We sell science kits for children and have them made under contract. For next season we need a two-wheeled balance car that a child of 8 or over builds, runs and can explain.

1. Volume: 100,000 kits a year.
2. The car stands on its two wheels by itself, switched on or off, and a child can see why it does. Nothing but the wheels touches the floor when it stands, starts or drives.
3. At rest the body is within 15° of level.
4. It drives straight ahead on a smooth indoor floor at 2 to 4 m/s. It need not steer.
5. It runs for 5 hours on one alkaline AA cell, 1.5 V, of any make to IEC LR6 (at most 14.5 mm across and 50.5 mm long). The cell is changed without tools.
6. One finger press of at most 5 N starts it, and it stays on until the next press.
7. Built, with all wiring, it is at most 120 mm wide, 95 mm long and 105 mm high, and weighs less than 90 g with its cell.
8. The child builds it with one small cross-head screwdriver. The child does no soldering, gluing from a tube or cutting.
9. Chassis and body pieces combine with our other kits. These use screw holes in pairs 5 mm apart, 2.3 mm thread-forming screws and 2 mm shafts.
10. It has a face that looks up at a child standing over it.
11. It meets EN 71-1 and EN 62115 for indoor toys. No screw or wire may short the cell.

## Design

**1. Balance that works with the power off**

A gyro sensor and controller would balance the car only while powered, so need 2 rules them out. The heavy parts hang under the axle instead, and the body is a pendulum that a child can push and watch.

The estimated masses are:

| Group | Mass |
|---|---|
| Motor | 17 g |
| Cell | 23 g |
| Holder | 4 g |
| Plate, brackets, strap, switch, screws and leads | 11 g |
| Neck, head and eyes | 5 g |
| Wheels, axle, gear and collar | 16 g |
| Total | 76 g |

About 60 g hangs on the axle. I estimate its centre of gravity at 12 mm below the axle and 0.1 mm ahead of it.
- Rest angle: atan(0.1/12) = 0.5° nose down, all but level.
- Greatest righting torque: 0.060 kg × 9.81 × 12 mm = 7.1 mN m.

**2. One motor, one axle**

A motor for each wheel would steer, which nobody asks for. If each draws its running current of 0.3 A, 2.4 Ah lasts 4 hours, short of the 5 needed. One 130-size motor drives one axle with both wheels pressed on it, so the wheels turn together.

**3. Ratio and wheel size**

The motor turns at 5,300 rpm unloaded, and at 3,700 rpm with 0.45 mN m on it. The pair has 10 and 56 teeth, a ratio of 5.6, and the wheels are 72 mm across.
- Loaded: 3,700/5.6 = 661 rpm, or 2.5 m/s.
- Unloaded: 946 rpm, or 3.6 m/s.

With these wheels a ratio of 4 would reach 5 m/s unloaded, and a ratio of 8 would fall to 1.7 m/s loaded. Wheels of 84 mm would reach 4.2 m/s at the chosen ratio. Wheels of 60 mm would let the cell's rear edge touch the floor at about 13° nose up, less than the 19° at which the body hangs under the motor's running load (see 4).

**4. The start is stronger than the pendulum**

Stall torque at the axle is 1.5 × 5.6 × 0.9 = 7.6 mN m, which exceeds the 7.1 mN m that the pendulum can react. The holder's tail meets the floor at 36° (0.63 rad) nose up. There the pendulum reacts 7.1 × sin 36° = 4.2 mN m, so the tail skids until the drive torque has dropped below that, at 3.6 × (1 − 4.2/7.6) = 1.6 m/s. The mean push until then is 5.9 mN m/36 mm = 0.16 N, so I estimate the skid at ½ × 0.076 kg × 1.6²/0.16 N = 0.6 m. At the motor's running load of 0.45 mN m the axle torque is 0.45 × 5.6 × 0.9 = 2.3 mN m, and the body hangs at asin(2.3/7.1) = 19° nose up, clear of the floor.

A torque that comes on at once swings the body past its balance, so 7.1 × (1 − cos 36°)/0.63 = 2.2 mN m already brings the tail down. To avoid it by gearing alone, the ratio would have to be 2.2/(1.5 × 0.9) = 1.6, far too fast. The gear must therefore drive the axle through a slipping clutch. Its form has still to be worked out, and its setting tested: below 2.2 mN m, yet above what cruising needs, which I estimate at 0.5 mN m (4° nose up). The full running load of 2.3 mN m would make it slip. Until then the rounded plastic holder takes the rubbing. Even a cell at the upper LR6 limits stays clear, as its lower rear edge is √(25.3² + 25.3²) = 35.8 mm from the axle, inside the wheels' 36 mm.

The holder reaches 9 mm ahead of the plate's front edge, which levels the car. Set flush, it would move about 27 g back by 9 mm, and the car would rest near 18°, outside need 3. Set only 3 mm ahead, the car would rest at 12° and its tail would meet the floor at 26°. There the pendulum would react only 1.7 mN m, and the tail would skid even at the running load.

**5. One plate sets the gear centres**

The ABS plate is 60 × 37 × 2 mm, with the axle above it and motor and cell below. The motor lies crosswise with a flat against the plate. The gear centres are therefore 7.1 mm of axle height + 2 mm of plate + 7.55 mm of half motor = 16.65 mm, which the module 0.5 pair needs with its pinion shifted.

Two ribs under the plate hold the motor endwise with 0.25 mm of play at each end. The pinion reaches 1.8 mm past the gear's outer face. Collar play (0.5), rotor play (0.2) and rib play (0.25) leave 0.85 mm to spare, so the full 1.5 mm face stays in mesh.

**6. Bearings and hand-pressed wheels**

The 2 mm axle turns in 2.2 mm holes in two bent steel brackets. The gear's hub stops it one way and a soft collar the other.

The axle's ends are plain, so the wheels fit any 2 mm shaft of the kits. Knurls there would also cut the bores of gear and collar, which slide over them. The wheels' bores are 1.97 mm wide and blind, so both stop at the same depth. I estimate the push at 80 N. The same grip, 1 mm from the centre, carries 80 mN m, against 7.6 mN m from the stalled motor. PP relaxes with time, so the grip is to be tested.

The axle easily carries the car's own weight (0.37 N a wheel, 9 MPa), but not a child leaning on it. With 25 N on a wheel, 18 mm outside its bracket, the stress is 25 × 18/0.785 mm³ = 573 MPa, and the wire bends. This stays open: before release the axle must become a harder 2 mm wire that yields only above that.

**7. A face that looks up**

A 0.5 mm steel neck goes on upright, so that a straight screwdriver reaches its foot screws. The child then curves it back by hand to 27°, and the face tilts up by the same angle. The head is an ABS cross with two stick-on eyes.

**8. A live screw above the cell**

The switch's left screw is wired to the cell's minus pole and stands over the cell, whose can is plus under a thin sleeve. Both switch screws are therefore 3.5 mm long with flat ends, and stand only 0.8 mm out of the plate. The left one ends in a blind boss in the holder, with 0.6 mm of plastic between it and the cell. The holder has no spare hole there, which would open the boss.

Three leads make one series loop:
- red, from the plus tag to the motor;
- black, from the motor to the switch;
- black, from the switch to the minus tag.

None crosses a turning joint. The joints at motor and holder are soldered before packing. The child only hooks two bared ends under the switch's screws.

**Making, at 100,000 kits a year**

- **Plate and head:** ABS, injection moulded, with all holes cored.
- **Wheels:** PP, moulded, parted on the mid-plane, with paddles and hub drafted both ways.
- **Gear and pinion:** acetal, moulded, to run dry.
- **Collar:** HDPE, moulded, soft enough to push on.
- **Brackets, neck and strap:** DC01 steel, stamped and bent, then nickel plated. The strap is 0.3 mm thick, the others 0.5 mm.
- **Axle:** C10C wire, cut and chamfered, with knurls rolled under gear and collar.
- **Bought:** motor, latching switch, wired holder, eyes, cell, leads and 16 screws.

**Assembly**

1. Screw both brackets to the plate.
2. Press the pinion on until the motor shaft bottoms.
3. Lay the motor between its ribs and draw the strap down with four screws.
4. Screw on the holder, then the switch with its two lead ends.
5. Press the gear on the axle, pass the axle through both brackets and push on the collar.
6. Screw down the neck, curve it back, then add head and eyes.
7. Press on both wheels.
8. Snap in the cell, minus pole to the spring. It later lifts out over the holder's low sides.

**Check against the brief**

1. Volume: met. The largest moulded count is 200,000 wheels, about 1,700 hours of one cavity at 30 s a shot.
2. Wheels only on the floor: missed at every start, for some 0.6 m. The clutch has to be worked out, and whether it ends the skid is to be tested, also as the finger lets go with the tail down; the touch under the finger remains (see 6). The tail sits 17.5 mm off centre and can slew the car on a slippery floor. Standing and cruising are to be tested.
3. Rest angle: to be tested; estimate 0.5°.
4. Speed: met with a fresh cell on the motor's figures, 2.5 m/s loaded and 3.6 m/s unloaded. Missed, by estimate, on a run-down cell: at 0.9 V even the unloaded speed is only 2.1 m/s, and the 0.5 mN m of cruising brings it to 1.9 m/s. To hold 2 m/s down to there, the ratio must fall to about 5.2, which gives 3.8 m/s unloaded on a fresh cell. Straight running is also to be tested, because of the skid.
5. Five hours: to be tested. 2.4 Ah/0.3 A gives 8 hours, but the voltage sags before that. The fit of all cell makes is also to be tested. Change without tools: met as drawn, since the open clips hold the cell with only 6 to 12 N.
6. Press of 5 N: to be tested on the bought switch, which latches on until the next press. The press acts 16.5 mm behind the axle, so the car tips onto its tail while pressed. Need 2 forbids that too, but the axle bars the better place above it: may the tail touch under the finger? With the tail down, the button stands 14.9 mm behind the axle, but the tail's contact only 11.3 mm. A straight press above 0.076 kg × 9.81 × 16.9 mm/3.6 mm = 3.5 N therefore lifts the wheels and can tip the car over backwards. The switch must latch with less, which is to be tested too.
7. Size: met, at 109 mm wide, about 79 mm long with leads and 92 mm high. Mass: estimate 76 g, to be weighed.
8. Tools: met, with one screwdriver. Whether a child can push 80 N is to be tested.
9. Kit fit: met for hole pairs, screws and shafts. The head's shallow seats are 4.1 mm wide, to take a 3.9 mm screw head. The wheels press onto plain 2 mm shafts; their grip is to be tested. Their holes are pairs 5 mm apart between the paddles, where screw heads and other pieces lie clear. Astride a paddle, heads at that spacing would strike it.
10. Face: met, tilted up 27°.
11. Standards: to be tested, first of all the screw ends, which stand up to 1.7 mm out of plate and head. All 16 screws have flat ends, 1.5 mm across, as pointed tips there could prick a child. No short of the cell: met as drawn, as no screw or bare wire joins its poles, and 0.6 mm of plastic parts the live screw from its can.

The model that follows does not have the clutch, the harder axle or the lower ratio yet. Please don't release it before all three are worked out and tested and you have answered the question under 6.

design.py (build123d, millimetres) builds the pieces and their assembly, and ends with product, the parts list, where each made piece names the folder of its shop programs. Its other words: bodies: what moves as one, the first standing still; joins: how the copies of a body hold; joints: a tree, each at 0 in the pose drawn; holds_by: the pair that keeps a setting, or hand, or load; stops: copies that meet at the end of a range; couples: gears, screws, belts and cables; rolls: how it runs on the floor; cables: drawn only; order: each copy with the way it comes from, and how far; show: about six seconds of the product at work; along: threaded on before the wire is fixed; yearly: how many are made in a year; spec: the ratings, loads, sizes and flows of such a product; drives: what moves each axis; balances: it walks, flies, swims or balances. Part 1 of 2:

FILE: design.py
"""Two-wheeled pendulum balance car: one motor, one axle, one AA cell.

x runs along the axle to the car's left, -y is forward. Motor and cell hang
under the axle, so the body rights itself without a controller.
"""
import math

from build123d import *


# ---- Kit standards
GRID = 5
DRAFT = 1
SHAFT_D = 2
PRESS_D = 1.9                   # the pinion's lands and the soft collar on their 2 mm shafts
HAND_PRESS = 0.03               # wheels and gear go on with about 80 N; the grip alone carries the wheels' torque, a knurl the gear's
LEAD_IN = 0.3
SCREW_D, SCREW_L, SCREW_PITCH = 2.3, 4, 0.8
SCREW_HEAD_D, SCREW_HEAD_H, SCREW_END_D, SCREW_END_L = 3.9, 1.4, 1.5, 1.2     # flat ends, as they stand out of plate and head
SCREW_WASHER_D, SCREW_WASHER_T = 5, 0.4
TERMINAL_SCREW_L = 3.5          # the switch's screws are live and one stands over the cell: short
FLAT_HEAD_D = 4.2               # the holder's two screws, whose tips stand 0.8 above the plate
PILOT_D, CLEAR_D = 1.85, 2.4

# ---- Wheel
WHEEL_R, RIM_INNER_R, RIM_T = 36, 32.5, 1.7
TREAD_GROOVES, GROOVE_R, GROOVE_DEPTH = 240, 1, 0.06
RING_R, RING_W = 26.3, 1.9
HUB_RING_R, SPOKE_DEPTH = 9.1, 3
PADDLES, PADDLE_FROM, PADDLE_TO, PADDLE_W, PADDLE_T = 8, 15, 34, 11.6, 1.5
PAD_W, PAD_HOLE_R = 10, 30      # between the paddles, where screw heads lie clear
HUB_D = 5
HUB_CORE_D, HUB_CORE_DEPTH = 1.6, 2.6
TRACK = 97
WHEEL_PHASES = (1, -8)          # left, right: each is pressed on at any angle

# ---- Axle, gears, collar
AXLE_L = 100
KNURL_RISE, KNURL_MARGIN = 0.1, 0.4  # on the diameter, and short of each hub's ends; none under the wheels
MODULE, PRESSURE_ANGLE = 0.5, 20
GEAR_TEETH, GEAR_FACE, GEAR_L, GEAR_THINNING = 56, 1.5, 4.3, 0.1
GEAR_RIM_R, GEAR_RECESS = 12.2, 0.25
PINION_TEETH, PINION_SHIFT = 10, 0.3
PINION_L = 6.5                  # reaches 1.8 past the gear's teeth, not flush with them
PINION_FLUTES, FLUTE_R, FLUTE_DEPTH = 5, 0.45, 0.15     # the lands between them crush, so the hub is not split
PINION_BORE_DEPTH = 4.5         # the motor shaft bottoms in it
COLLAR_D, COLLAR_L = 5.5, 2.8
GEAR_PLAY, COLLAR_PLAY = 0.1, 0.5   # the collar is pushed up close; with all end play taken up 0.85 of pinion is spare

# ---- Plate
PLATE_L, PLATE_W, PLATE_T = 60, 37, 2
PLATE_COLUMNS, PLATE_INNER_ROWS, PLATE_OUTER_ROW = 12, 6, 16.5
PLATE_CORNER_R, PLATE_EDGE_R = 0.6, 0.3
WINDOWS = ((-5, 25, 5, 14), (-25, -15, 5, 10.5))    # x from, x to, y from, y to; mirrored in y
GATE_DIMPLE_X, GATE_DIMPLE_D, GATE_DIMPLE_DEPTH = -5, 1.8, 0.1
STOP_L, STOP_W, STOP_H, STOP_ROOT_R, STOP_PLAY = 3, 1.2, 2.2, 0.3, 0.25   # a rib under the plate at each end of the motor

# ---- Axle bracket
SHEET_T, BEND_R = 0.5, 0.5
BRACKET_W, BRACKET_TOE, BRACKET_HEEL, BRACKET_CORNER_R = 9, 2.5, 3.3, 0.6
BRACKET_SHOULDER, BRACKET_TOP_R = 1.8, 2.2
AXLE_RISE, BEARING_D = 7.1, 2.2     # backlash 0.1 as drawn, 0.18 when the body hangs on the axle
SPARE_HOLE_RISE, SPARE_HOLE_D = 4, 2
BRACKET_X = 27.5

# ---- Neck: a strip of eleven hole rows, folded through the second row
NECK_W, NECK_ROWS, NECK_CORNER_R = 10, 11, 1.5
NECK_FOLD_AT = 5.5              # along the strip from the foot's holes
NECK_STRAIGHT, NECK_CURVE_R, NECK_LEAN = 17, 30, 27
K_TIGHT, K_WIDE = 0.38, 0.5     # neutral line of a tight and of a wide bend

# ---- Head, and the bought eyes
HEAD_W, HEAD_H, HEAD_ARM, HEAD_T = 37.5, 25, 10, 2
HEAD_CORNER_R, HEAD_BLEND_R, HEAD_EDGE_R = 1, 2, 0.3
HEAD_ARM_HOLES = (5, 10.5, 16)
HEAD_SLOT_L, HEAD_SLOT_W = 8, 2.2
HEAD_SEAT_W, HEAD_SEAT_DEPTH = 4.1, 0.7
HEAD_SCORE_AT, HEAD_SCORE_DEPTH = 7.5, 0.3
EYE_D, EYE_SPACING = 20, 26.4
DOME_R, DOME_SHOULDER, DOME_H, DOME_T, DOME_DRAFT = 9.3, 3, 4.5, 0.25, 6
FILM_T = 0.5
PUPIL_D, PUPIL_DROP = 12, 3
EYE_PAD_L, EYE_PAD_W, EYE_PAD_T, EYE_PAD_R = 11, 10, 1.5, 0.5

# ---- Motor, 130 size; z along its shaft from the front face, terminals toward +y
MOTOR_D, MOTOR_FLATS, MOTOR_L, CAN_L = 20.1, 15.1, 25, 20
MOTOR_FRONT_X = -25
MOTOR_SHAFT_L, MOTOR_SHAFT_OUT = 38, 10
FRONT_BOSS_D, FRONT_BOSS_L, REAR_BOSS_D, REAR_BOSS_L, REAR_BOSS_FLAT = 6.15, 1.7, 10, 2.3, 3.55
BLOCK_W, BLOCK_H, BLOCK_INSET = 8.5, 1.4, 0.5
TERMINAL_Z, TERMINAL_TIP = -21.8, (6.2, 9.6)
LANCE_Z, LANCE_L, LANCE_W, TAB_W = -2.8, 1.6, 3, 2
CAN_T, MOTOR_BORE = 0.5, 2.04
BUSH_FROM = -1.1
MAGNET_R, MAGNET_W, MAGNET_FROM, MAGNET_TO, MAGNET_WIRE = 6.8, 11.6, -16, -3.6, 0.6
POLES, CORE_R, SHOE_R, CORE_HUB_R, ARM_W, SHOE_ARC = 3, 6.4, 5.3, 2.2, 2.2, 96
CORE_FROM, CORE_L, INSULATOR_T = -13.5, 8, 0.4
COIL_FROM, COIL_TO, COIL_T = 2.6, 4.6, 1.4
SLEEVE_R, SEGMENT_T, SEGMENT_FROM, SEGMENT_L, SEGMENT_ARC = 1.5, 0.2, -22.9, 5, 106
CAP_WALL, CAP_SPIGOT, CAP_FLOOR = 1.3, 1.4, 1.4
BRUSH_T, BRUSH_W = 0.15, 1.5
SPACER_D, SPACER_L, WASHER_T, ROTOR_PLAY = 3.2, 1.2, 0.5, 0.2

# ---- Motor strap
STRAP_X, STRAP_W, STRAP_T, STRAP_R = -10, 10, 0.3, 0.3
STRAP_FACET = 35                # the slanted sides, from the upright
STRAP_PINCH = 0.2               # it is bent that much tighter than the motor
STRAP_HOLE_Y, STRAP_SPAN, STRAP_CORNER_R = 12.5, 30, 1

# ---- Cell holder, bought with its contacts and leads; z from the face that lies on the plate
HOLDER_X, HOLDER_Y = 17.5, 1.5  # 9 ahead of the plate's edge, so that the body hangs level
HOLDER_L, HOLDER_W, HOLDER_H, HOLDER_CORNER_R, HOLDER_EDGE_R = 58, 16.8, 13.5, 5, 0.5
HOLDER_DRAFT = 0.5
HOLDER_FLOOR, HOLDER_END, HOLDER_SIDE, HOLDER_SIDE_H = 1.2, 1.4, 1.1, 5.5
HOLDER_RELIEF_L, HOLDER_RELIEF_SLANT = 49, 20
TIP_HOLE_D, TIP_HOLE_DEPTH, TIP_BOSS_D, TIP_BOSS_H = 2.8, 1, 4.4, 1.6
CELL_Z = 8.8                    # the one axis of cell, cradles, clips and both contacts
# Two pairs of clips, 5 N/mm each, take any IEC LR6 cell: they hold one of 13.5 with 6 N and one of 14.5 with 12 N
CLIP_Y, CLIP_L, CLIP_TAPER, CLIP_ROOT_X, CLIP_LIP_X, CLIP_MOUTH_X, CLIP_TIP_T = 11.5, 11, 5, 6.3, 6, 6.7, 0.7
CELL_BAY_D, CRADLE_Y, CRADLE_T, CRADLE_H = 14.6, 13, 0.9, 6.3
EYELET_HOLE_D, EYELET_SEAT_D, EYELET_SEAT_DEPTH = 2.5, 7, 0.3
LEAD_HOLE_X, LEAD_HOLE_Z, LEAD_HOLE_D = 5, 4.8, 1.8
EYELET_D, EYELET_BORE, EYELET_RIM_D, EYELET_RIM_H = 2.4, 1.8, 3.3, 0.4
EYELET_HEAD_D, EYELET_HEAD_H = 4.8, 0.6
TAG_T, TAG_D, TAG_TAIL_W, TAG_HOLE_D = 0.3, 7.5, 3, 0.8
# Conical spring of nickel-plated spring steel, 0.05 ohm: 2.3 N/mm, 7.6 N on this cell and 5 N on the shortest
SPRING_WIRE, SPRING_BASE_R, SPRING_TIP_R, SPRING_COILS, SPRING_FREE = 0.6, 3.5, 2.1, 3, 7

# ---- AA cell (IEC LR6)
CELL_D, CELL_L, CELL_NUB_D, CELL_NUB_H = 14.3, 50.3, 5.1, 1.2
CELL_COVER_D, CELL_COVER_T, CELL_EDGE_R = 12, 0.2, 0.3

# ---- Push switch
SWITCH_X = 5
SWITCH_L, SWITCH_W, SWITCH_H, SWITCH_SEAM = 17.6, 11.4, 6.7, 3.4
SWITCH_BOSS_D, SWITCH_BOSS_H = 8.2, 0.7
SWITCH_LATCH_X, SWITCH_LATCH_W, SWITCH_LATCH_DEPTH = 4.2, 1.8, 0.7
BUTTON_D, BUTTON_TOP = 5.4, 9.7
LUG_PITCH, LUG_T, LUG_W, LUG_PAD = 25, 0.3, 3.2, 5
SWITCH_WALL, BUTTON_FLANGE_D, BUTTON_FLANGE_T, LUG_ROOT_X = 1, 7, 0.8, 5
BUTTON_TRAVEL, BUTTON_LATCHED = 1.8, 1.2        # pressed home, and where its latch then holds it on
HOOK_W, HOOK_T, HOOK_BARB, HOOK_LEAD = 1.6, 0.35, 0.3, 0.8

LEAD_D = 1.2
LEAD_END_R, LEAD_END_W, LEAD_END_T = 1.6, 0.6, 0.4     # its bared strands under a terminal screw

# ---- Places that follow from the sizes
AXLE_Z = WHEEL_R
PLATE_TOP = AXLE_Z - AXLE_RISE
PLATE_UNDER = PLATE_TOP - PLATE_T
MOTOR_Z = PLATE_UNDER - MOTOR_FLATS / 2
STRAP_DEPTH = MOTOR_FLATS + STRAP_T - STRAP_PINCH
BRACKET_FACE = BRACKET_X + BRACKET_HEEL
GEAR_X = -BRACKET_FACE - GEAR_PLAY - GEAR_L
COLLAR_X = BRACKET_FACE + COLLAR_PLAY
PINION_X = MOTOR_FRONT_X - MOTOR_SHAFT_OUT + PINION_BORE_DEPTH - PINION_L
WHEEL_BORE_DEPTH = (AXLE_L - TRACK + PADDLE_W) / 2
WHEEL_BORE_D = GEAR_BORE_D = SHAFT_D - HAND_PRESS
RATIO = GEAR_TEETH / PINION_TEETH
NECK_FOLD_L = math.pi / 2 * (BEND_R + K_TIGHT * SHEET_T)
NECK_FOOT = NECK_FOLD_AT - NECK_FOLD_L / 2
NECK_CURVE_FROM = NECK_FOOT + NECK_FOLD_L + NECK_STRAIGHT
NECK_CURVE_L = math.radians(NECK_LEAN) * (NECK_CURVE_R + K_WIDE * SHEET_T)
NECK_TOP_ROW = (NECK_ROWS - 1) * GRID
HOLDER_INSIDE = HOLDER_L / 2 - HOLDER_END + (CELL_Z - HOLDER_FLOOR) / 2 * math.tan(math.radians(HOLDER_DRAFT))
EYELET_GRIP = TAG_T + HOLDER_L / 2 - EYELET_SEAT_DEPTH - HOLDER_INSIDE
TAG_REACH = math.hypot(LEAD_HOLE_X, CELL_Z - LEAD_HOLE_Z)
CELL_MINUS_Y = TAG_T + EYELET_HEAD_H - HOLDER_INSIDE + CELL_L
SPRING_FITTED = HOLDER_INSIDE - TAG_T - CELL_MINUS_Y
BUTTON_UNDER = SWITCH_H - SWITCH_WALL - BUTTON_FLANGE_T

BOTTOM = (Align.CENTER, Align.CENTER, Align.MIN)
TOP = (Align.CENTER, Align.CENTER, Align.MAX)
PAIR = (-GRID / 2, GRID / 2)
HOLDER_FRONT, HOLDER_REAR = HOLDER_Y - HOLDER_L / 2, HOLDER_Y + HOLDER_L / 2
HOLDER_SCREWS = [y - HOLDER_Y for y in PAIR]
CELL_IN_HOLDER = Pos(0, CELL_MINUS_Y, CELL_Z) * Rot(90, 0, 0)


def polar(radius, radians):
    return radius * math.cos(radians), radius * math.sin(radians)


def rims(part, radius, z):
    """The circular edges of that radius at that height."""
    return [e for e in part.edges().filter_by(GeomType.CIRCLE) if abs(e.radius - radius) < 0.06 and abs(e.arc_center.Z - z) < 0.01]


# ================================================================ running gear

def make_wheel():
    """Mid-plane at z = 0; the axle enters from -z."""
    half = PADDLE_W / 2
    with BuildPart() as paddle:
        with BuildSketch():
            with Locations(((PADDLE_FROM + PADDLE_TO) / 2, 0)):
                Rectangle(PADDLE_TO - PADDLE_FROM, PADDLE_T)
        extrude(amount=half, both=True, taper=DRAFT)
        fillet([e for e in paddle.edges().filter_by(Axis.Y) if abs(e.center().Z) > 1], 0.6)
    with BuildPart() as wheel:
        # Second ring, with a pierced pad between each two paddles
        with BuildSketch():
            Circle(RING_R + RING_W / 2)
            with PolarLocations((RING_R + RIM_INNER_R) / 2, PADDLES, start_angle=180 / PADDLES):
                Rectangle(RIM_INNER_R - RING_R + 1, PAD_W)
            Circle(RING_R - RING_W / 2, mode=Mode.SUBTRACT)
            with PolarLocations(PAD_HOLE_R, PADDLES, start_angle=180 / PADDLES):
                with Locations([(0, y) for y in PAIR]):
                    Circle(PILOT_D / 2, mode=Mode.SUBTRACT)
        extrude(amount=RIM_T / 2, both=True)
        # Hub ring and spokes
        with BuildSketch():
            Circle(HUB_RING_R + RING_W / 2)
            Circle(HUB_RING_R - RING_W / 2, mode=Mode.SUBTRACT)
            with PolarLocations(0, PADDLES // 2, angular_range=180):
                Rectangle(2 * PADDLE_FROM + 1, PADDLE_T - 0.1)
        extrude(amount=SPOKE_DEPTH / 2, both=True)
        with PolarLocations(0, PADDLES):
            add(paddle.part)
        # Hub: a blind press bore that the axle bottoms in, cored from outside
        with BuildSketch():
            Circle(HUB_D / 2)
        extrude(amount=half, both=True, taper=DRAFT)
        with Locations((0, 0, -half)):
            Cylinder(WHEEL_BORE_D / 2, WHEEL_BORE_DEPTH, align=BOTTOM, mode=Mode.SUBTRACT)
        chamfer(rims(wheel, WHEEL_BORE_D / 2, -half), LEAD_IN)
        with BuildSketch(Plane.XY.offset(half)):
            Circle(HUB_CORE_D / 2)
        extrude(amount=-HUB_CORE_DEPTH, taper=DRAFT, mode=Mode.SUBTRACT)
        # Finely ribbed rim
        with BuildSketch(Plane.XY.offset(-RIM_T / 2)):
            Circle(WHEEL_R)
            Circle(RIM_INNER_R, mode=Mode.SUBTRACT)
            with PolarLocations(WHEEL_R - GROOVE_DEPTH + GROOVE_R, TREAD_GROOVES, start_angle=180 / TREAD_GROOVES):
                Circle(GROOVE_R, mode=Mode.SUBTRACT)
        extrude(amount=RIM_T)
    return wheel.part


def make_axle():
    # A straight knurl under the gear; a diamond knurl under the collar, which it holds endwise; plain under the wheels
    with BuildPart() as axle:
        Cylinder(SHAFT_D / 2, AXLE_L)
        chamfer(axle.edges().filter_by(GeomType.CIRCLE), LEAD_IN)
    return axle.part


def gear_outline(teeth, shift=0.0, thinning=0.0):
    """Involute teeth with round roots; one tooth points along +x."""
    pressure = math.radians(PRESSURE_ANGLE)
    pitch_r = MODULE * teeth / 2
    base_r = pitch_r * math.cos(pressure)
    tip_r, root_r = pitch_r + MODULE * (1 + shift), pitch_r - MODULE * (1.25 - shift)
    foot_r = max(base_r, root_r + 0.25 * MODULE)
    at_base = (math.pi / 2 + 2 * shift * math.tan(pressure) - thinning / MODULE) / teeth + math.tan(pressure) - pressure
    radii = [foot_r + (tip_r - foot_r) * k / 4 for k in range(5)]
    flank = [(r, at_base - math.tan(math.acos(base_r / r)) + math.acos(base_r / r)) for r in radii]
    step = 2 * math.pi / teeth
    with BuildLine() as tooth:
        rising = Spline([polar(r, -a) for r, a in flank])
        falling = Spline([polar(r, a) for r, a in reversed(flank)])
        ThreePointArc(rising @ 1, (tip_r, 0), falling @ 0)
        ThreePointArc(falling @ 1, polar(root_r, step / 2), polar(foot_r, step - flank[0][1]))
    with BuildSketch() as outline:
        with BuildLine():
            add([edge.rotate(Axis.Z, k * 360 / teeth) for k in range(teeth) for edge in tooth.edges()])
        make_face()
    return outline.sketch


def make_axle_gear():
    """Outer face at z = 0, hub toward +z."""
    teeth = gear_outline(GEAR_TEETH, thinning=GEAR_THINNING)
    with BuildPart() as gear:
        extrude(teeth, GEAR_FACE, dir=(0, 0, 1))
        with Locations((0, 0, GEAR_FACE)):
            Cylinder(GEAR_RIM_R, GEAR_RECESS, align=TOP, mode=Mode.SUBTRACT)
        with BuildSketch(Plane.XY.offset(GEAR_FACE - GEAR_RECESS)):
            Circle(HUB_D / 2)
        extrude(amount=GEAR_L - GEAR_FACE + GEAR_RECESS, taper=DRAFT)
        fillet(rims(gear, HUB_D / 2, GEAR_FACE - GEAR_RECESS), 0.4)
        Hole(GEAR_BORE_D / 2)
        chamfer(rims(gear, GEAR_BORE_D / 2, 0) + rims(gear, GEAR_BORE_D / 2, GEAR_L), LEAD_IN)
    return gear.part


def make_pinion():
    """The closed outer end is at z = 0."""
    teeth = gear_outline(PINION_TEETH, PINION_SHIFT)
    with BuildPart() as pinion:
        extrude(teeth, PINION_L, dir=(0, 0, 1))
        with BuildSketch(Plane.XY.offset(PINION_L)):
            Circle(PRESS_D / 2)
            with PolarLocations(PRESS_D / 2 + FLUTE_DEPTH - FLUTE_R, PINION_FLUTES, start_angle=180):
                Circle(FLUTE_R)
        extrude(amount=-PINION_BORE_DEPTH, mode=Mode.SUBTRACT)
        with Locations((0, 0, PINION_L)):
            Cone(PRESS_D / 2 - LEAD_IN, PRESS_D / 2 + LEAD_IN, 2 * LEAD_IN, align=TOP, mode=Mode.SUBTRACT)
    return pinion.part


def make_collar():
    with BuildPart() as collar:
        with BuildSketch():
            Circle(COLLAR_D / 2)
        extrude(amount=COLLAR_L, taper=DRAFT / 2)
        Hole(PRESS_D / 2)
        chamfer(rims(collar, PRESS_D / 2, 0) + rims(collar, PRESS_D / 2, COLLAR_L), LEAD_IN)
    return collar.part


# ================================================================ chassis

def plate_holes():
    columns = [(k - (PLATE_COLUMNS - 1) / 2) * GRID for k in range(PLATE_COLUMNS)]
    rows = [(k - (PLATE_INNER_ROWS - 1) / 2) * GRID for k in range(PLATE_INNER_ROWS)] + [-PLATE_OUTER_ROW, PLATE_OUTER_ROW]
    return [(x, y) for x in columns for y in rows if not any(x0 < x < x1 and y0 < abs(y) < y1 for x0, x1, y0, y1 in WINDOWS)]


def make_plate():
    """Underside at z = 0."""
    with BuildPart() as plate:
        with BuildSketch():
            RectangleRounded(PLATE_L, PLATE_W, PLATE_CORNER_R)
        extrude(amount=PLATE_T, taper=DRAFT)
        fillet(plate.edges().group_by(Axis.Z)[-1], PLATE_EDGE_R)
        with BuildSketch():
            for x0, x1, y0, y1 in WINDOWS:
                with Locations([((x0 + x1) / 2, side * (y0 + y1) / 2) for side in (-1, 1)]):
                    RectangleRounded(x1 - x0, y1 - y0, PLATE_EDGE_R)
        extrude(amount=PLATE_T, taper=DRAFT, mode=Mode.SUBTRACT)
        with Locations(plate_holes()):
            Hole(PILOT_D / 2)
        with Locations((GATE_DIMPLE_X, 0, PLATE_T)):
            Hole(GATE_DIMPLE_D / 2, GATE_DIMPLE_DEPTH)
        # The motor drops in between two ribs, which keep its pinion under the gear
        with BuildSketch():
            with Locations((MOTOR_FRONT_X + MOTOR_L / 2, 0)):
                with GridLocations(MOTOR_L + 2 * STOP_PLAY + STOP_L, 0, 2, 1):
                    Rectangle(STOP_L, STOP_W)
        extrude(amount=-STOP_H, taper=DRAFT)
        roots = [e for e in plate.edges(Select.LAST) if abs(e.center().Z) < 0.01]
        fillet(roots, STOP_ROOT_R)
        chamfer(plate.edges().filter_by(Axis.Y).group_by(Axis.Z)[0], LEAD_IN)
    return plate.part


def make_bracket():
    """Foot on z = 0 with its holes along x; the upright stands at +y."""
    with BuildPart() as bracket:
        with BuildSketch(Plane.YZ):
            with BuildLine():
                middle = BRACKET_HEEL - SHEET_T / 2
                FilletPolyline((-BRACKET_TOE, SHEET_T / 2), (middle, SHEET_T / 2), (middle, AXLE_RISE + BRACKET_TOP_R), radius=BEND_R + SHEET_T / 2)
            trace(line_width=SHEET_T)
        extrude(amount=BRACKET_W / 2, both=True)
        fillet(bracket.edges().filter_by(Axis.Z).group_by(Axis.Y)[0], BRACKET_CORNER_R)
        # The upright narrows to a round top about the bearing hole
        with BuildSketch(Plane.XZ) as upright:
            apex = bracket_apex()
            Polygon((-BRACKET_W / 2, 0), (BRACKET_W / 2, 0), (BRACKET_W / 2, BRACKET_SHOULDER), (0, apex), (-BRACKET_W / 2, BRACKET_SHOULDER), align=None)
            fillet(upright.vertices().sort_by(Axis.Y)[-1], BRACKET_TOP_R)
            with Locations((0, AXLE_RISE)):
                Circle(BEARING_D / 2, mode=Mode.SUBTRACT)
            with Locations((0, SPARE_HOLE_RISE)):
                Circle(SPARE_HOLE_D / 2, mode=Mode.SUBTRACT)
        extrude(amount=2 * BRACKET_HEEL, both=True, mode=Mode.INTERSECT)
        with Locations([(x, 0) for x in PAIR]):
            Hole(CLEAR_D / 2)
    return bracket.part


def bracket_apex():
    """The height at which the upright's two slanted edges would meet."""
    rise = AXLE_RISE - BRACKET_SHOULDER
    slope = math.atan2(rise, BRACKET_W / 2) + math.asin(BRACKET_TOP_R / math.hypot(rise, BRACKET_W / 2))
    return BRACKET_SHOULDER + BRACKET_W / 2 * math.tan(slope)


def strap_corners():
    """One half of the strap's middle line, from the bottom out to the flange's end, as (y, z)."""
    facet, radius = math.radians(STRAP_FACET), (MOTOR_D + STRAP_T) / 2 - STRAP_PINCH
    flat = (MOTOR_FLATS + STRAP_T) / 2 - STRAP_PINCH
    axis_z, flange_z = STRAP_T / 2 + flat, STRAP_DEPTH - STRAP_T / 2
    return [((radius - flat * math.sin(facet)) / math.cos(facet), STRAP_T / 2), (radius, axis_z - radius * math.tan(facet / 2)),
            (radius, flange_z), (STRAP_SPAN / 2, flange_z)]


def make_motor_strap():
    """Bottom on z = 0, flanges up against the plate."""
    half = strap_corners()
    with BuildPart() as strap:
        with BuildSketch(Plane.YZ):
            with BuildLine():
                FilletPolyline([(-y, z) for y, z in reversed(half)] + half, radius=STRAP_R + STRAP_T / 2)
            trace(line_width=STRAP_T)
        extrude(amount=STRAP_W / 2, both=True)
        ends = strap.edges().filter_by(Axis.Z).group_by(Axis.Y)
        fillet(ends[0] + ends[-1], STRAP_CORNER_R)
        with GridLocations(GRID, 2 * STRAP_HOLE_Y, 2, 2):
            Hole(CLEAR_D / 2)
    return strap.part


# ================================================================ neck, head and eyes

def neck_plane(along, curved=True):
    """The neck's back face at that length of strip from the foot's holes, above the fold; z points forward."""
    share = min(max((along - NECK_CURVE_FROM) / NECK_CURVE_L, 0), 1) if curved else 0
    lean, straight = math.radians(NECK_LEAN) * share, along - NECK_CURVE_FROM - share * NECK_CURVE_L
    y = -NECK_FOOT - BEND_R + NECK_CURVE_R * (1 - math.cos(lean)) + straight * math.sin(lean)
    z = SHEET_T + BEND_R + NECK_STRAIGHT + NECK_CURVE_R * math.sin(lean) + straight * math.cos(lean)
    return Plane((0, y, z), x_dir=(1, 0, 0), z_dir=(0, -math.cos(lean), math.sin(lean)))


def neck_strip(curved):
    """Foot on z = 0, origin between the foot's holes."""
    upper = NECK_TOP_ROW + GRID / 2 - NECK_CURVE_FROM
    with BuildPart() as neck:
        with BuildSketch(Plane.YZ):
            with BuildLine():
                foot = Line((GRID / 2, SHEET_T / 2), (-NECK_FOOT, SHEET_T / 2))
                fold = JernArc(foot @ 1, foot % 1, BEND_R + SHEET_T / 2, -90)
                upright = PolarLine(fold @ 1, NECK_STRAIGHT + (0 if curved else upper), 90)
                if curved:
                    curve = JernArc(upright @ 1, upright % 1, NECK_CURVE_R + SHEET_T / 2, -NECK_LEAN)
                    PolarLine(curve @ 1, upper - NECK_CURVE_L, 90 - NECK_LEAN)
            trace(line_width=SHEET_T)
        extrude(amount=NECK_W / 2, both=True)
        across = [e for e in neck.edges().filter_by(GeomType.LINE) if abs(e.length - SHEET_T) < 0.01]
        fillet([e for e in across if e.center().Y > 0 and e.center().Z < 1] + ShapeList(across).group_by(Axis.Z)[-1], NECK_CORNER_R)
        with Locations([(x, y) for x in PAIR for y in (0, -GRID)]):
            Cylinder(CLEAR_D / 2, SHEET_T + BEND_R + 0.1, align=BOTTOM, mode=Mode.SUBTRACT)
        with Locations([neck_plane(row * GRID, curved) * Pos(x, 0) for row in range(2, NECK_ROWS) for x in PAIR]):
            Cylinder(CLEAR_D / 2, 4 * SHEET_T, mode=Mode.SUBTRACT)
    return neck.part


def make_neck():
    """As set: it is screwed down upright, 5.5 clear of its screws' axes, and then curved back between finger and thumb."""
    return neck_strip(curved=True)


def head_scores():
    """V-grooves in the head's back, where an arm can be snapped off for other models."""
    with BuildPart() as scores:
        for plane in (Plane.XZ, Plane.YZ):
            with BuildSketch(plane):
                with Locations((-HEAD_SCORE_AT, 0), (HEAD_SCORE_AT, 0)):
                    RegularPolygon(HEAD_SCORE_DEPTH, 4)
            extrude(amount=HEAD_SCORE_AT - 1, both=True)
    return scores.part


def make_head():
    """Back at z = 0, face up."""
    scores = head_scores()
    with BuildPart() as head:
        with BuildSketch() as cross:
            Rectangle(HEAD_W, HEAD_ARM)
            Rectangle(HEAD_ARM, HEAD_H)
            fillet([v for v in cross.vertices() if max(abs(v.X), abs(v.Y)) > HEAD_ARM], HEAD_CORNER_R)
            fillet([v for v in cross.vertices() if max(abs(v.X), abs(v.Y)) < HEAD_ARM], HEAD_BLEND_R)
        extrude(amount=HEAD_T, taper=DRAFT)
        fillet(head.edges().group_by(Axis.Z)[-1], HEAD_EDGE_R)
        with BuildSketch():
            SlotOverall(HEAD_SLOT_L, HEAD_SLOT_W)
            with Locations([(side * x, y) for side in (-1, 1) for x in HEAD_ARM_HOLES for y in PAIR]):
                Circle(PILOT_D / 2)
            with GridLocations(GRID, HEAD_H - GRID, 2, 2):
                Circle(PILOT_D / 2)
        extrude(amount=HEAD_T, mode=Mode.SUBTRACT)
        with Locations((0, -GRID, HEAD_T), (0, GRID, HEAD_T)):
            CounterBoreHole(PILOT_D / 2, HEAD_SEAT_W / 2, HEAD_SEAT_DEPTH)
        with BuildSketch(Plane.XY.offset(HEAD_T)):
            SlotCenterToCenter(HEAD_SLOT_L - HEAD_SLOT_W, HEAD_SEAT_W)
        extrude(amount=-HEAD_SEAT_DEPTH, mode=Mode.SUBTRACT)
        add(scores, mode=Mode.SUBTRACT)
    return head.part


# ---- Wiggle eye (bought)

def dome_body(inset):
    """The eye's bulge as a solid, that much inside its outer skin."""
    foot_r = DOME_R - inset
    shoulder = (foot_r - (DOME_SHOULDER - inset) * math.tan(math.radians(DOME_DRAFT)), DOME_SHOULDER - inset)
    with BuildPart() as body:
        with BuildSketch(Plane.XZ) as section:
            with BuildLine():
                Polyline((0, DOME_H - inset), (0, 0), (foot_r, 0), shoulder)
                TangentArc((0, DOME_H - inset), shoulder, tangent=(1, 0))
            make_face()
            fillet(section.vertices().sort_by(Axis.Y)[-2], 1.2 - inset)
        revolve(axis=Axis.Z)
    return body.part


def make_eye_dome():
    outside, inside = dome_body(0), dome_body(DOME_T)
    with BuildPart() as dome:
        Cylinder(EYE_D / 2, DOME_T, align=BOTTOM)
        add(outside)
        add(inside, mode=Mode.SUBTRACT)
    return dome.part


def make_eye_back():
    with BuildPart() as back:
        Cylinder(EYE_D / 2, FILM_T, align=BOTTOM)
    return back.part


def make_pupil():
    """Lies loose under the dome."""
    with BuildPart() as pupil:
        Cylinder(PUPIL_D / 2, FILM_T, align=BOTTOM)
    return pupil.part


def make_eye_pad():
    """Double-sided foam tape."""
    with BuildPart() as pad:
        with BuildSketch():
            RectangleRounded(EYE_PAD_L, EYE_PAD_W, EYE_PAD_R)
        extrude(amount=EYE_PAD_T)
    return pad.part


# ================================================================ cell holder and cell (bought)

def holder_ends():
    """Both end faces, z outward, origin on the eyelet; front first."""
    return [Plane((0, side * HOLDER_L / 2, CELL_Z), x_dir=(-side, 0, 0), z_dir=(0, side, 0)) for side in (-1, 1)]


def holder_clips():
    """One pair of clips, which wrap the cell past its middle."""
    bay, back = CELL_BAY_D / 2, HOLDER_W / 2 - CELL_Z * math.tan(math.radians(HOLDER_DRAFT))
    lip, tip = (CLIP_LIP_X, CELL_Z + math.sqrt((CELL_D / 2) ** 2 - CLIP_LIP_X ** 2)), (CLIP_MOUTH_X + CLIP_TIP_T, HOLDER_H)
    with BuildPart() as clips:
        with BuildSketch(Plane.XZ):
            with BuildLine():
                Polyline((back, CELL_Z), (HOLDER_W / 2, 0), (CLIP_ROOT_X, 0), (bay, CELL_Z))
                TangentArc((bay, CELL_Z), lip, tangent=(0, 1))
                Polyline(lip, (CLIP_MOUTH_X, HOLDER_H), tip)
                TangentArc((back, CELL_Z), tip, tangent=(0, 1))
            make_face()
            mirror(about=Plane.YZ)
        extrude(amount=CLIP_L, both=True)
        with BuildSketch(Plane.YZ):
            Trapezoid(CLIP_L, HOLDER_H, 90 - CLIP_TAPER, align=(Align.CENTER, Align.MIN))
        extrude(amount=HOLDER_W, both=True, mode=Mode.INTERSECT)
    return clips.part


def make_holder():
    """Floor on z = 0, open toward +z; the plus end is at -y."""
    clips = holder_clips()
    with BuildPart() as holder:
        with BuildSketch(Plane.XZ) as end:
            Trapezoid(HOLDER_W, HOLDER_H, 90 - HOLDER_DRAFT, align=(Align.CENTER, Align.MIN))
            fillet(end.vertices().group_by(Axis.Y)[-1], HOLDER_CORNER_R)
        extrude(amount=HOLDER_L / 2, both=True)
        fillet([e for e in holder.edges() if abs(e.center().Y) > HOLDER_L / 4 and e.center().Z > HOLDER_FLOOR], HOLDER_EDGE_R)
        with BuildSketch(Plane.XY.offset(HOLDER_FLOOR)):
            Rectangle(HOLDER_W - 2 * HOLDER_SIDE, HOLDER_L - 2 * HOLDER_END)
        extrude(amount=HOLDER_H, taper=-HOLDER_DRAFT, mode=Mode.SUBTRACT)
        # Low sides let a finger lift the cell out
        with BuildSketch(Plane.YZ) as relief:
            with Locations((0, HOLDER_SIDE_H)):
                Trapezoid(HOLDER_RELIEF_L, HOLDER_H, 90 + HOLDER_RELIEF_SLANT, align=(Align.CENTER, Align.MIN))
            fillet(relief.vertices().group_by(Axis.Y)[0], 2)
        extrude(amount=HOLDER_W, both=True, mode=Mode.SUBTRACT)
        with Locations((0, -CLIP_Y), (0, CLIP_Y)):
            add(clips)
        # Two cradles seat the cell and brace the clips
        with BuildSketch(Plane.XZ.offset(-CRADLE_Y), Plane.XZ.offset(CRADLE_Y)):
            Rectangle(HOLDER_W - HOLDER_SIDE, CRADLE_H, align=(Align.CENTER, Align.MIN))
            with Locations((0, CELL_Z + (CELL_BAY_D - CELL_D) / 2)):
                Circle(CELL_BAY_D / 2, mode=Mode.SUBTRACT)
        extrude(amount=CRADLE_T / 2, both=True)
        with Locations([(0, y, HOLDER_FLOOR) for y in HOLDER_SCREWS]):
            CounterSinkHole(CLEAR_D / 2, FLAT_HEAD_D / 2, counter_sink_angle=90)
        # A blind boss takes the end of the switch's left screw, and walls it off from the cell
        with Locations((0, PLATE_OUTER_ROW - HOLDER_Y)):
            Cylinder(TIP_BOSS_D / 2, TIP_BOSS_H, align=BOTTOM)
            Cylinder(TIP_HOLE_D / 2, TIP_HOLE_DEPTH, align=BOTTOM, mode=Mode.SUBTRACT)
        # Eyelet seat and lead hole in each end wall
        with Locations(holder_ends()):
            CounterBoreHole(EYELET_HOLE_D / 2, EYELET_SEAT_D / 2, EYELET_SEAT_DEPTH, HOLDER_END + 0.5)
            with Locations((LEAD_HOLE_X, LEAD_HOLE_Z - CELL_Z)):
                Cylinder(LEAD_HOLE_D / 2, HOLDER_END + 0.5, align=TOP, mode=Mode.SUBTRACT)
    return holder.part


def make_solder_tag():
    """The tail, along +y, reaches over the holder's lead hole."""
    with BuildPart() as tag:
        with BuildSketch() as flat:
            Circle(TAG_D / 2)
            SlotCenterPoint((0, TAG_REACH / 2), (0, TAG_REACH), TAG_TAIL_W)
            fillet([v for v in flat.vertices() if abs(math.hypot(v.X, v.Y) - TAG_D / 2) < 0.01 and v.Y > 1], 0.5)
            Circle(EYELET_HOLE_D / 2, mode=Mode.SUBTRACT)
            with Locations((0, TAG_REACH)):
                Circle(TAG_HOLE_D / 2, mode=Mode.SUBTRACT)
        extrude(amount=TAG_T)
    return tag.part


def rolled_eyelet(grip):
    """The head lies below z = 0; the rim is rolled over outside the wall."""
    with BuildPart() as eyelet:
        Cylinder(EYELET_HEAD_D / 2, EYELET_HEAD_H, align=TOP)
        fillet(eyelet.edges().sort_by(Axis.Z)[0], 0.2)
        Cylinder(EYELET_D / 2, grip, align=BOTTOM)
        with Locations((0, 0, grip)):
            Cylinder(EYELET_RIM_D / 2, EYELET_RIM_H, align=BOTTOM)
        Hole(EYELET_BORE / 2)
        fillet(eyelet.edges().group_by(Axis.Z)[-1], 0.3)
    return eyelet.part


def make_eyelet():
    """Its head is the plus contact."""
    return rolled_eyelet(EYELET_GRIP)


def make_spring_eyelet():
    """Rivets the spring's eye and the minus tag to the rear wall."""
    return rolled_eyelet(EYELET_GRIP + SPRING_WIRE)


def make_contact_spring():
    """As fitted, on z = 0: an eye under the eyelet's head, a flat spiral out to the base, the cone, and a flat end."""
    eye_r, low, high = (EYELET_HOLE_D + SPRING_WIRE) / 2, SPRING_WIRE / 2, SPRING_FITTED - SPRING_WIRE / 2
    stages = [(0.75, eye_r, low), (0.5, SPRING_BASE_R, low), (0.5, SPRING_BASE_R, low), (SPRING_COILS, SPRING_TIP_R, high), (0.25, SPRING_TIP_R, high)]
    per_turn, winding = 12, [(eye_r, low)]
    for turns, to_r, to_z in stages:
        (r, z), steps = winding[-1], round(turns * per_turn)
        winding += [(r + (to_r - r) * k / steps, z + (to_z - z) * k / steps) for k in range(1, steps + 1)]
    with BuildPart() as spring:
        with BuildLine() as wire:
            Spline([(*polar(r, 2 * math.pi * k / per_turn), z) for k, (r, z) in enumerate(winding)])
        with BuildSketch(wire.line ^ 0):
            Circle(SPRING_WIRE / 2)
        sweep(is_frenet=True)
    return spring.part


def make_cell():
    """The minus pole is at z = 0."""
    with BuildPart() as cell:
        with Locations((0, 0, CELL_COVER_T)):
            Cylinder(CELL_D / 2, CELL_L - CELL_NUB_H - 2 * CELL_COVER_T, align=BOTTOM)
        fillet(cell.edges().filter_by(GeomType.CIRCLE), 0.5)
        Cylinder(CELL_COVER_D / 2, CELL_L - CELL_NUB_H, align=BOTTOM)
        Cylinder(CELL_NUB_D / 2, CELL_L, align=BOTTOM)
        fillet(cell.edges().sort_by(Axis.Z)[-1], CELL_EDGE_R)
    return cell.part


# ================================================================ motor (bought)

def can_outline(inset=0.0):
    with BuildSketch() as outline:
        Circle(MOTOR_D / 2 - inset)
        Rectangle(MOTOR_D, MOTOR_FLATS - 2 * inset, mode=Mode.INTERSECT)
        fillet(outline.vertices(), 1.8 - inset)
    return outline.sketch


def cap_tabs():
    """The two tongues of the can that lie in the end cap's grooves and hook over it."""
    with BuildPart() as tabs:
        with BuildSketch(Plane.XZ):
            outer, inner, hook = MOTOR_D / 2 - 0.06, MOTOR_D / 2 - CAN_T, MOTOR_D / 2 - 1.8
            Polygon((outer, -CAN_L), (inner, -CAN_L), (inner, CAN_T - MOTOR_L), (hook, CAN_T - MOTOR_L), (hook, -MOTOR_L), (outer, -MOTOR_L), align=None)
            mirror(about=Plane.YZ)
        extrude(amount=TAB_W / 2, both=True)
    return tabs.part


def make_motor_can():
    outside, inside, tabs = can_outline(), can_outline(CAN_T), cap_tabs()
    with BuildPart() as can:
        extrude(outside, CAN_L, dir=(0, 0, -1))
        fillet(can.edges().group_by(Axis.Z)[-1], 1)
        Cylinder(FRONT_BOSS_D / 2, FRONT_BOSS_L, align=BOTTOM)
        fillet(can.edges().sort_by(Axis.Z)[-1], 0.4)
        with BuildSketch(Plane.XY.offset(-CAN_T)):
            add(inside)
        extrude(amount=-CAN_L, mode=Mode.SUBTRACT)
        with Locations((0, 0, FRONT_BOSS_L - CAN_T)):
            Cylinder(FRONT_BOSS_D / 2 - CAN_T, FRONT_BOSS_L, align=TOP, mode=Mode.SUBTRACT)
        Hole(SPACER_D / 2)
        # Windows left by the lanced magnet stops
        with BuildSketch(Plane.YZ):
            with Locations((0, LANCE_Z)):
                RectangleRounded(LANCE_W, LANCE_L, 0.6)
        extrude(amount=MOTOR_D, both=True, mode=Mode.SUBTRACT)
        add(tabs)
    return can.part


def bored_disc(outer, bore, z_from, length):
    with BuildPart() as disc:
        with BuildSketch(Plane.XY.offset(z_from)):
            Circle(outer / 2)
            Circle(bore / 2, mode=Mode.SUBTRACT)
        extrude(amount=length)
    return disc.part


def make_motor_bush():
    return bored_disc(FRONT_BOSS_D - 2 * CAN_T, MOTOR_BORE, BUSH_FROM, FRONT_BOSS_L - CAN_T - BUSH_FROM)


def make_motor_magnet():
    with BuildPart() as magnet:
        with BuildSketch(Plane.XY.offset(MAGNET_FROM)):
            Circle(MOTOR_D / 2 - CAN_T)
            Circle(MAGNET_R, mode=Mode.SUBTRACT)
            Rectangle(MOTOR_D, MAGNET_W, align=(Align.MIN, Align.CENTER), mode=Mode.INTERSECT)
        extrude(amount=MAGNET_TO - MAGNET_FROM)
    return magnet.part


def make_motor_magnet_spring():
    """A wire hairpin on the magnets' edges that keeps them against the can."""
    y, x = -(MAGNET_W + MAGNET_WIRE) / 2, MAGNET_R - 2
    with BuildPart() as spring:
        with BuildLine() as path:
            FilletPolyline((-x, y, MAGNET_TO - 1), (-x, y, MAGNET_FROM), (x, y, MAGNET_FROM), (x, y, MAGNET_TO - 1), radius=1.5)
        with BuildSketch(path.line ^ 0):
            Circle(MAGNET_WIRE / 2)
        sweep()
    return spring.part


def make_motor_brush():
    """A leaf on the commutator that ends outside as the terminal; its middle is at z = 0."""
    x = SLEEVE_R + SEGMENT_T + BRUSH_T / 2
    root, top = BLOCK_W / 2 - 0.8, MOTOR_FLATS / 2 + BLOCK_H + BRUSH_T
    with BuildPart() as brush:
        with BuildSketch():
            with BuildLine():
                FilletPolyline((x, -2), (x, 2), (root, 4.5), (root, top), TERMINAL_TIP, radius=0.3)
            trace(line_width=BRUSH_T)
        extrude(amount=BRUSH_W / 2, both=True)
    return brush.part


BRUSH_PLACES = [Pos(0, 0, TERMINAL_Z) * Rot(0, turn, 0) for turn in (0, 180)]


def make_motor_cap():
    outside, spigot, room, tabs, brush = can_outline(), can_outline(CAN_T), can_outline(CAP_WALL), cap_tabs(), make_motor_brush()
    with BuildPart() as cap:
        with BuildSketch(Plane.XY.offset(-CAN_L)):
            add(outside)
        extrude(amount=CAN_L - MOTOR_L)
        fillet(cap.edges().group_by(Axis.Z)[0], 0.4)
        with BuildSketch(Plane.XY.offset(-CAN_L)):
            add(spigot)
        extrude(amount=CAP_SPIGOT)
        with BuildSketch(Plane.XY.offset(CAP_FLOOR - MOTOR_L)):
            add(room)
        extrude(amount=MOTOR_L, mode=Mode.SUBTRACT)
        # Rear bearing boss
        with BuildSketch(Plane.XY.offset(-MOTOR_L)):
            Circle(REAR_BOSS_D / 2)
            with Locations((0, -REAR_BOSS_FLAT)):
                Rectangle(REAR_BOSS_D, REAR_BOSS_D, align=(Align.CENTER, Align.MAX), mode=Mode.SUBTRACT)
        extrude(amount=-REAR_BOSS_L)
        chamfer(cap.edges().group_by(Axis.Z)[0], 0.3)
        Hole(MOTOR_BORE / 2)
        # Brush carrier, which ends as the terminal block
        with BuildSketch(Plane.XY.offset(-CAN_L - BLOCK_INSET)):
            with Locations((0, MOTOR_FLATS / 2 + BLOCK_H)):
                RectangleRounded(BLOCK_W, 4, 0.6, align=(Align.CENTER, Align.MAX))
        extrude(amount=CAN_L - MOTOR_L + 2 * BLOCK_INSET)
        with Locations(BRUSH_PLACES):
            add(brush, mode=Mode.SUBTRACT)
        with Locations([(side * MOTOR_D / 2, 0, -CAN_L) for side in (-1, 1)]):
            Box(2 * CAN_T, TAB_W, MOTOR_L, align=TOP, mode=Mode.SUBTRACT)
        add(tabs, mode=Mode.SUBTRACT)
    return cap.part


def make_motor_shaft():
    with BuildPart() as shaft:
        with Locations((0, 0, MOTOR_SHAFT_OUT)):
            Cylinder(SHAFT_D / 2, MOTOR_SHAFT_L, align=TOP)
        chamfer(shaft.edges().filter_by(GeomType.CIRCLE), LEAD_IN)
    return shaft.part

def pole_stack(length):
    """Three arms with their pole shoes."""
    with BuildPart() as stack:
        with BuildSketch():
            Circle(CORE_R)
            Circle(SHOE_R, mode=Mode.SUBTRACT)
            with PolarLocations(CORE_R, POLES, start_angle=180 / POLES):
                Rectangle(CORE_R, CORE_R * math.radians(360 / POLES - SHOE_ARC), mode=Mode.SUBTRACT)
            with PolarLocations(0, POLES):
                Rectangle((SHOE_R + CORE_R) / 2, ARM_W, align=(Align.MIN, Align.CENTER))
            Circle(CORE_HUB_R)
            Circle(SHAFT_D / 2, mode=Mode.SUBTRACT)
        extrude(amount=length)
    return stack.part


def make_motor_core():
    return pole_stack(CORE_L)


def make_motor_insulator():
    return pole_stack(INSULATOR_T)


def make_motor_coil():
    wound_on = CORE_L + 2 * INSULATOR_T
    with BuildPart() as coil:
        with BuildSketch(Plane.YZ.offset(COIL_FROM)):
            with Locations((0, CORE_FROM + CORE_L / 2)):
                RectangleRounded(ARM_W + 2 * COIL_T, wound_on + 2 * COIL_T, COIL_T + 0.5)
                Rectangle(ARM_W, wound_on, mode=Mode.SUBTRACT)
        extrude(amount=COIL_TO - COIL_FROM)
    return coil.part


def make_motor_sleeve():
    """Carries the commutator's segments, and butts on the core's insulator."""
    with BuildPart() as sleeve:
        with Locations((0, 0, SEGMENT_FROM)):
            Cylinder(SLEEVE_R, CORE_FROM - INSULATOR_T - SEGMENT_FROM, align=BOTTOM)
        with Locations((0, 0, SEGMENT_FROM + SEGMENT_L)):
            Cylinder(CORE_HUB_R, SPACER_L, align=BOTTOM)
        Hole(SHAFT_D / 2, MOTOR_L)
    return sleeve.part


def make_motor_segment():
    """One commutator bar, with the tag that two coil ends are soldered to."""
    with BuildPart() as segment:
        with BuildSketch(Plane.XY.offset(SEGMENT_FROM)):
            with BuildLine():
                CenterArc((0, 0), SLEEVE_R + SEGMENT_T / 2, -SEGMENT_ARC / 2, SEGMENT_ARC)
            trace(line_width=SEGMENT_T)
        extrude(amount=SEGMENT_L, dir=(0, 0, 1))
        with Locations((SLEEVE_R, 0, SEGMENT_FROM + SEGMENT_L)):
            Box(2, 0.8, SEGMENT_T, align=(Align.MIN, Align.CENTER, Align.MAX))
    return segment.part


def make_motor_ring():
    return bored_disc(2 * CORE_HUB_R, 2 * (SLEEVE_R + SEGMENT_T), SEGMENT_FROM + SEGMENT_L - SEGMENT_T - WASHER_T, WASHER_T)


def make_motor_spacer():
    return bored_disc(SPACER_D, SHAFT_D, BUSH_FROM - ROTOR_PLAY - SPACER_L, SPACER_L)


def make_motor_washer():
    return bored_disc(SPACER_D, SHAFT_D, SEGMENT_FROM - WASHER_T, WASHER_T)


# ================================================================ push switch (bought)
# Push on, push off: its own ratchet, spring and contact disc lie inside the unit

def make_switch_lug():
    """A terminal, which comes out at the seam and steps down to a screw pad on the plate."""
    step_x, seam = (SWITCH_L + LUG_T) / 2 + 0.3, SWITCH_SEAM - LUG_T / 2
    with BuildPart() as lug:
        with BuildSketch(Plane.XZ):
            with BuildLine():
                FilletPolyline((LUG_ROOT_X, seam), (step_x, seam), (step_x, LUG_T / 2), (LUG_PITCH / 2, LUG_T / 2), radius=1.5 * LUG_T)
            trace(line_width=LUG_T)
        extrude(amount=LUG_W / 2, both=True)
        with BuildSketch():
            with Locations((LUG_PITCH / 2, 0)):
                RectangleRounded(LUG_PAD, LUG_PAD, 1)
                Rectangle(LUG_PAD / 2 + 0.8, 1.6, align=(Align.MIN, Align.CENTER))
        extrude(amount=LUG_T)
        with Locations((LUG_PITCH / 2, 0)):
            Hole(CLEAR_D / 2)
    return lug.part


def switch_shell(z_from, z_to):
    """The slice of the case between two heights, with the room that the button's flange runs in."""
    with BuildPart() as shell:
        with BuildSketch(Plane.XY.offset(z_from)):
            RectangleRounded(SWITCH_L, SWITCH_W, 0.5)
        extrude(amount=z_to - z_from)
        with Locations((0, 0, SWITCH_H - SWITCH_WALL)):
            Cylinder(BUTTON_FLANGE_D / 2 + 0.1, BUTTON_FLANGE_T + BUTTON_TRAVEL, align=TOP, mode=Mode.SUBTRACT)
    return shell.part


def switch_hooks():
    """Four hooks rise from the base and catch in the cover's notches."""
    face, catch = SWITCH_W / 2, SWITCH_H - 2 * SWITCH_WALL
    with BuildPart() as hooks:
        with BuildSketch(Plane.YZ.offset(SWITCH_LATCH_X)):
            Polygon((face, SWITCH_SEAM), (face, catch + HOOK_LEAD), (face - HOOK_T, catch + HOOK_LEAD), (face - HOOK_T - HOOK_BARB, catch),
                    (face - HOOK_T, catch), (face - HOOK_T, SWITCH_SEAM), align=None)
            mirror(about=Plane.YZ)
        extrude(amount=HOOK_W / 2, both=True)
        mirror(about=Plane.YZ)
    return hooks.part


def make_switch_base():
    shell, hooks = switch_shell(0, SWITCH_SEAM), switch_hooks()
    with BuildPart() as base:
        add(shell)
        add(hooks)
        with Locations([(side * SWITCH_L / 2, 0, SWITCH_SEAM) for side in (-1, 1)]):
            Box(SWITCH_L - 2 * LUG_ROOT_X, LUG_W, LUG_T, align=TOP, mode=Mode.SUBTRACT)
    return base.part


def make_switch_cover():
    shell = switch_shell(SWITCH_SEAM, SWITCH_H)
    with BuildPart() as cover:
        add(shell)
        with Locations((0, 0, SWITCH_H)):
            Cylinder(SWITCH_BOSS_D / 2, SWITCH_BOSS_H, align=BOTTOM)
            with GridLocations(2 * SWITCH_LATCH_X, SWITCH_W, 2, 2):
                Box(SWITCH_LATCH_W, 2 * SWITCH_LATCH_DEPTH, 2 * SWITCH_WALL, align=TOP, mode=Mode.SUBTRACT)
                Box(SWITCH_LATCH_W, 2 * HOOK_T, SWITCH_H, align=TOP, mode=Mode.SUBTRACT)
        Hole(BUTTON_D / 2 + 0.1)
    return cover.part


def make_switch_button():
    with BuildPart() as button:
        with Locations((0, 0, BUTTON_UNDER)):
            Cylinder(BUTTON_FLANGE_D / 2, BUTTON_FLANGE_T, align=BOTTOM)
            Cylinder(BUTTON_D / 2, BUTTON_TOP - BUTTON_UNDER, align=BOTTOM)
        fillet(button.edges().sort_by(Axis.Z)[-1], 0.5)
    return button.part


def make_lead_end():
    """The bared end of a lead, hooked round a terminal screw and squeezed flat; its middle is at z = 0."""
    with BuildPart() as hook:
        with BuildSketch():
            with BuildLine():
                tail = Line((LEAD_END_R, LUG_PAD / 2), (LEAD_END_R, 0))
                JernArc(tail @ 1, tail % 1, LEAD_END_R, -280)
            trace(line_width=LEAD_END_W)
        extrude(amount=LEAD_END_T / 2, both=True)
    return hook.part


# ================================================================ screws (bought)

def cross_recess(top):
    with BuildPart() as recess:
        with BuildSketch(Plane.XY.offset(top)):
            Rectangle(2.5, 0.6)
            Rectangle(0.6, 2.5)
        extrude(amount=-1.2)
        with Locations((0, 0, top)):
            Cone(0.4, 1.3, 1.2, align=TOP, mode=Mode.INTERSECT)
    return recess.part


def shank(length=SCREW_L):
    """The thread at its major diameter, with its tapered, flat end."""
    with BuildPart() as body:
        Cylinder(SCREW_D / 2, length - SCREW_END_L, align=TOP)
        with Locations((0, 0, -length)):
            Cone(SCREW_END_D / 2, SCREW_D / 2, SCREW_END_L, align=BOTTOM)
    return body.part


def pan_screw(thread, washer):
    rise = SCREW_WASHER_T if washer else 0
    recess = cross_recess(rise + SCREW_HEAD_H)
    with BuildPart() as screw:
        Cylinder(SCREW_HEAD_D / 2, rise + SCREW_HEAD_H, align=BOTTOM)
        fillet(screw.edges().sort_by(Axis.Z)[-1], 0.8)
        if washer:
            Cylinder(SCREW_WASHER_D / 2, SCREW_WASHER_T, align=BOTTOM)
        add(thread)
        add(recess, mode=Mode.SUBTRACT)
    return screw.part


def make_screw():
    return pan_screw(shank(), washer=False)


def make_terminal_screw():
    return pan_screw(shank(TERMINAL_SCREW_L), washer=True)


def make_flat_screw():
    """The top of its head is at z = 0."""
    thread, recess = shank(), cross_recess(0)
    with BuildPart() as screw:
        Cone(SCREW_D / 2, FLAT_HEAD_D / 2, (FLAT_HEAD_D - SCREW_D) / 2, align=TOP)
        add(thread)
        add(recess, mode=Mode.SUBTRACT)
    return screw.part


# ================================================================ places

def on_axle(x, way, z=AXLE_Z):
    """A frame on a shaft along x: its z points along way, its x up."""
    return Plane((x, 0, z), x_dir=(0, 0, 1), z_dir=(way, 0, 0)).location


UPSIDE_DOWN = Rot(0, 180, 0)
MOTOR_AT = Plane((MOTOR_FRONT_X, 0, MOTOR_Z), x_dir=(0, 1, 0), z_dir=(-1, 0, 0)).location
NECK_AT = Pos(0, -PLATE_OUTER_ROW, PLATE_TOP)
NECK_TOP_AT = NECK_AT * neck_plane(NECK_TOP_ROW).location
FACE_AT = NECK_TOP_AT * Pos(0, (HEAD_H - GRID) / 2)
EYES_AT = [FACE_AT * Pos(side * EYE_SPACING / 2, 0) for side in (-1, 1)]
HOLDER_AT = Pos(HOLDER_X, HOLDER_Y, PLATE_UNDER) * UPSIDE_DOWN
CONTACTS_AT = [HOLDER_AT * end.location * Pos(0, 0, HOLDER_INSIDE - TAG_T - HOLDER_L / 2) for end in holder_ends()]
TAG_TURN = Rot(0, 0, math.degrees(math.atan2(-LEAD_HOLE_X, LEAD_HOLE_Z - CELL_Z)))
CELL_AT = HOLDER_AT * CELL_IN_HOLDER
SWITCH_AT = Pos(SWITCH_X, PLATE_OUTER_ROW, PLATE_TOP)
LEAD_ENDS_AT = [SWITCH_AT * Rot(0, turn, 0) * Pos(LUG_PITCH / 2, 0, side * (LUG_T + LEAD_END_T / 2)) for side, turn in ((1, 0), (-1, 180))]
POLE_TURNS = [Rot(0, 0, k * 360 / POLES) for k in range(POLES)]

if __name__ == "__main__":
    wheel, bracket, screw = make_wheel(), make_bracket(), make_screw()
    terminal_screw, flat_screw = make_terminal_screw(), make_flat_screw()
    eye_pad, eye_back, pupil, eye_dome = make_eye_pad(), make_eye_back(), make_pupil(), make_eye_dome()
    tag, lug, lead_end = make_solder_tag(), make_switch_lug(), make_lead_end()
    magnet, brush, insulator = make_motor_magnet(), make_motor_brush(), make_motor_insulator()
    coil, segment = make_motor_coil(), make_motor_segment()
    assembly = Compound(children=[
        Pos(0, 0, PLATE_UNDER) * make_plate(),  # Plate-1
        *[Pos(side * BRACKET_X, 0, PLATE_TOP) * Rot(0, 0, -90 * side) * bracket for side in (1, -1)],  # Axle bracket
        on_axle(0, 1) * make_axle(),  # Axle-1
        *[Pos(side * TRACK / 2, 0, AXLE_Z) * Rot(-phase, 0, 0) * Rot(0, 90 * side, 0) * wheel for side, phase in zip((1, -1), WHEEL_PHASES)],  # Wheel
        on_axle(GEAR_X, 1) * Rot(0, 0, 180 / GEAR_TEETH) * make_axle_gear(),  # Axle gear-1
        on_axle(COLLAR_X, 1) * make_collar(),  # Collar-1
        on_axle(PINION_X, 1, MOTOR_Z) * make_pinion(),  # Pinion-1
        Pos(STRAP_X, 0, PLATE_UNDER - STRAP_DEPTH) * make_motor_strap(),  # Motor strap-1
        NECK_AT * make_neck(),  # Neck-1
        FACE_AT * Pos(0, 0, -HEAD_T) * make_head(),  # Head-1
        *[eye * eye_pad for eye in EYES_AT],  # Eye pad
        *[eye * Pos(0, 0, EYE_PAD_T) * eye_back for eye in EYES_AT],  # Eye back
        *[eye * Pos(0, -PUPIL_DROP, EYE_PAD_T + FILM_T) * pupil for eye in EYES_AT],  # Pupil
        *[eye * Pos(0, 0, EYE_PAD_T + FILM_T) * eye_dome for eye in EYES_AT],  # Eye dome
        HOLDER_AT * make_holder(),  # Cell holder-1
        *[contact * TAG_TURN * tag for contact in CONTACTS_AT],  # Solder tag
        CONTACTS_AT[0] * make_eyelet(),  # Eyelet-1
        CONTACTS_AT[1] * Pos(0, 0, -SPRING_WIRE) * make_spring_eyelet(),  # Spring eyelet-1
        CONTACTS_AT[1] * UPSIDE_DOWN * make_contact_spring(),  # Contact spring-1
        CELL_AT * make_cell(),  # Cell-1
        MOTOR_AT * make_motor_can(),  # Motor can-1
        MOTOR_AT * make_motor_bush(),  # Motor bush-1
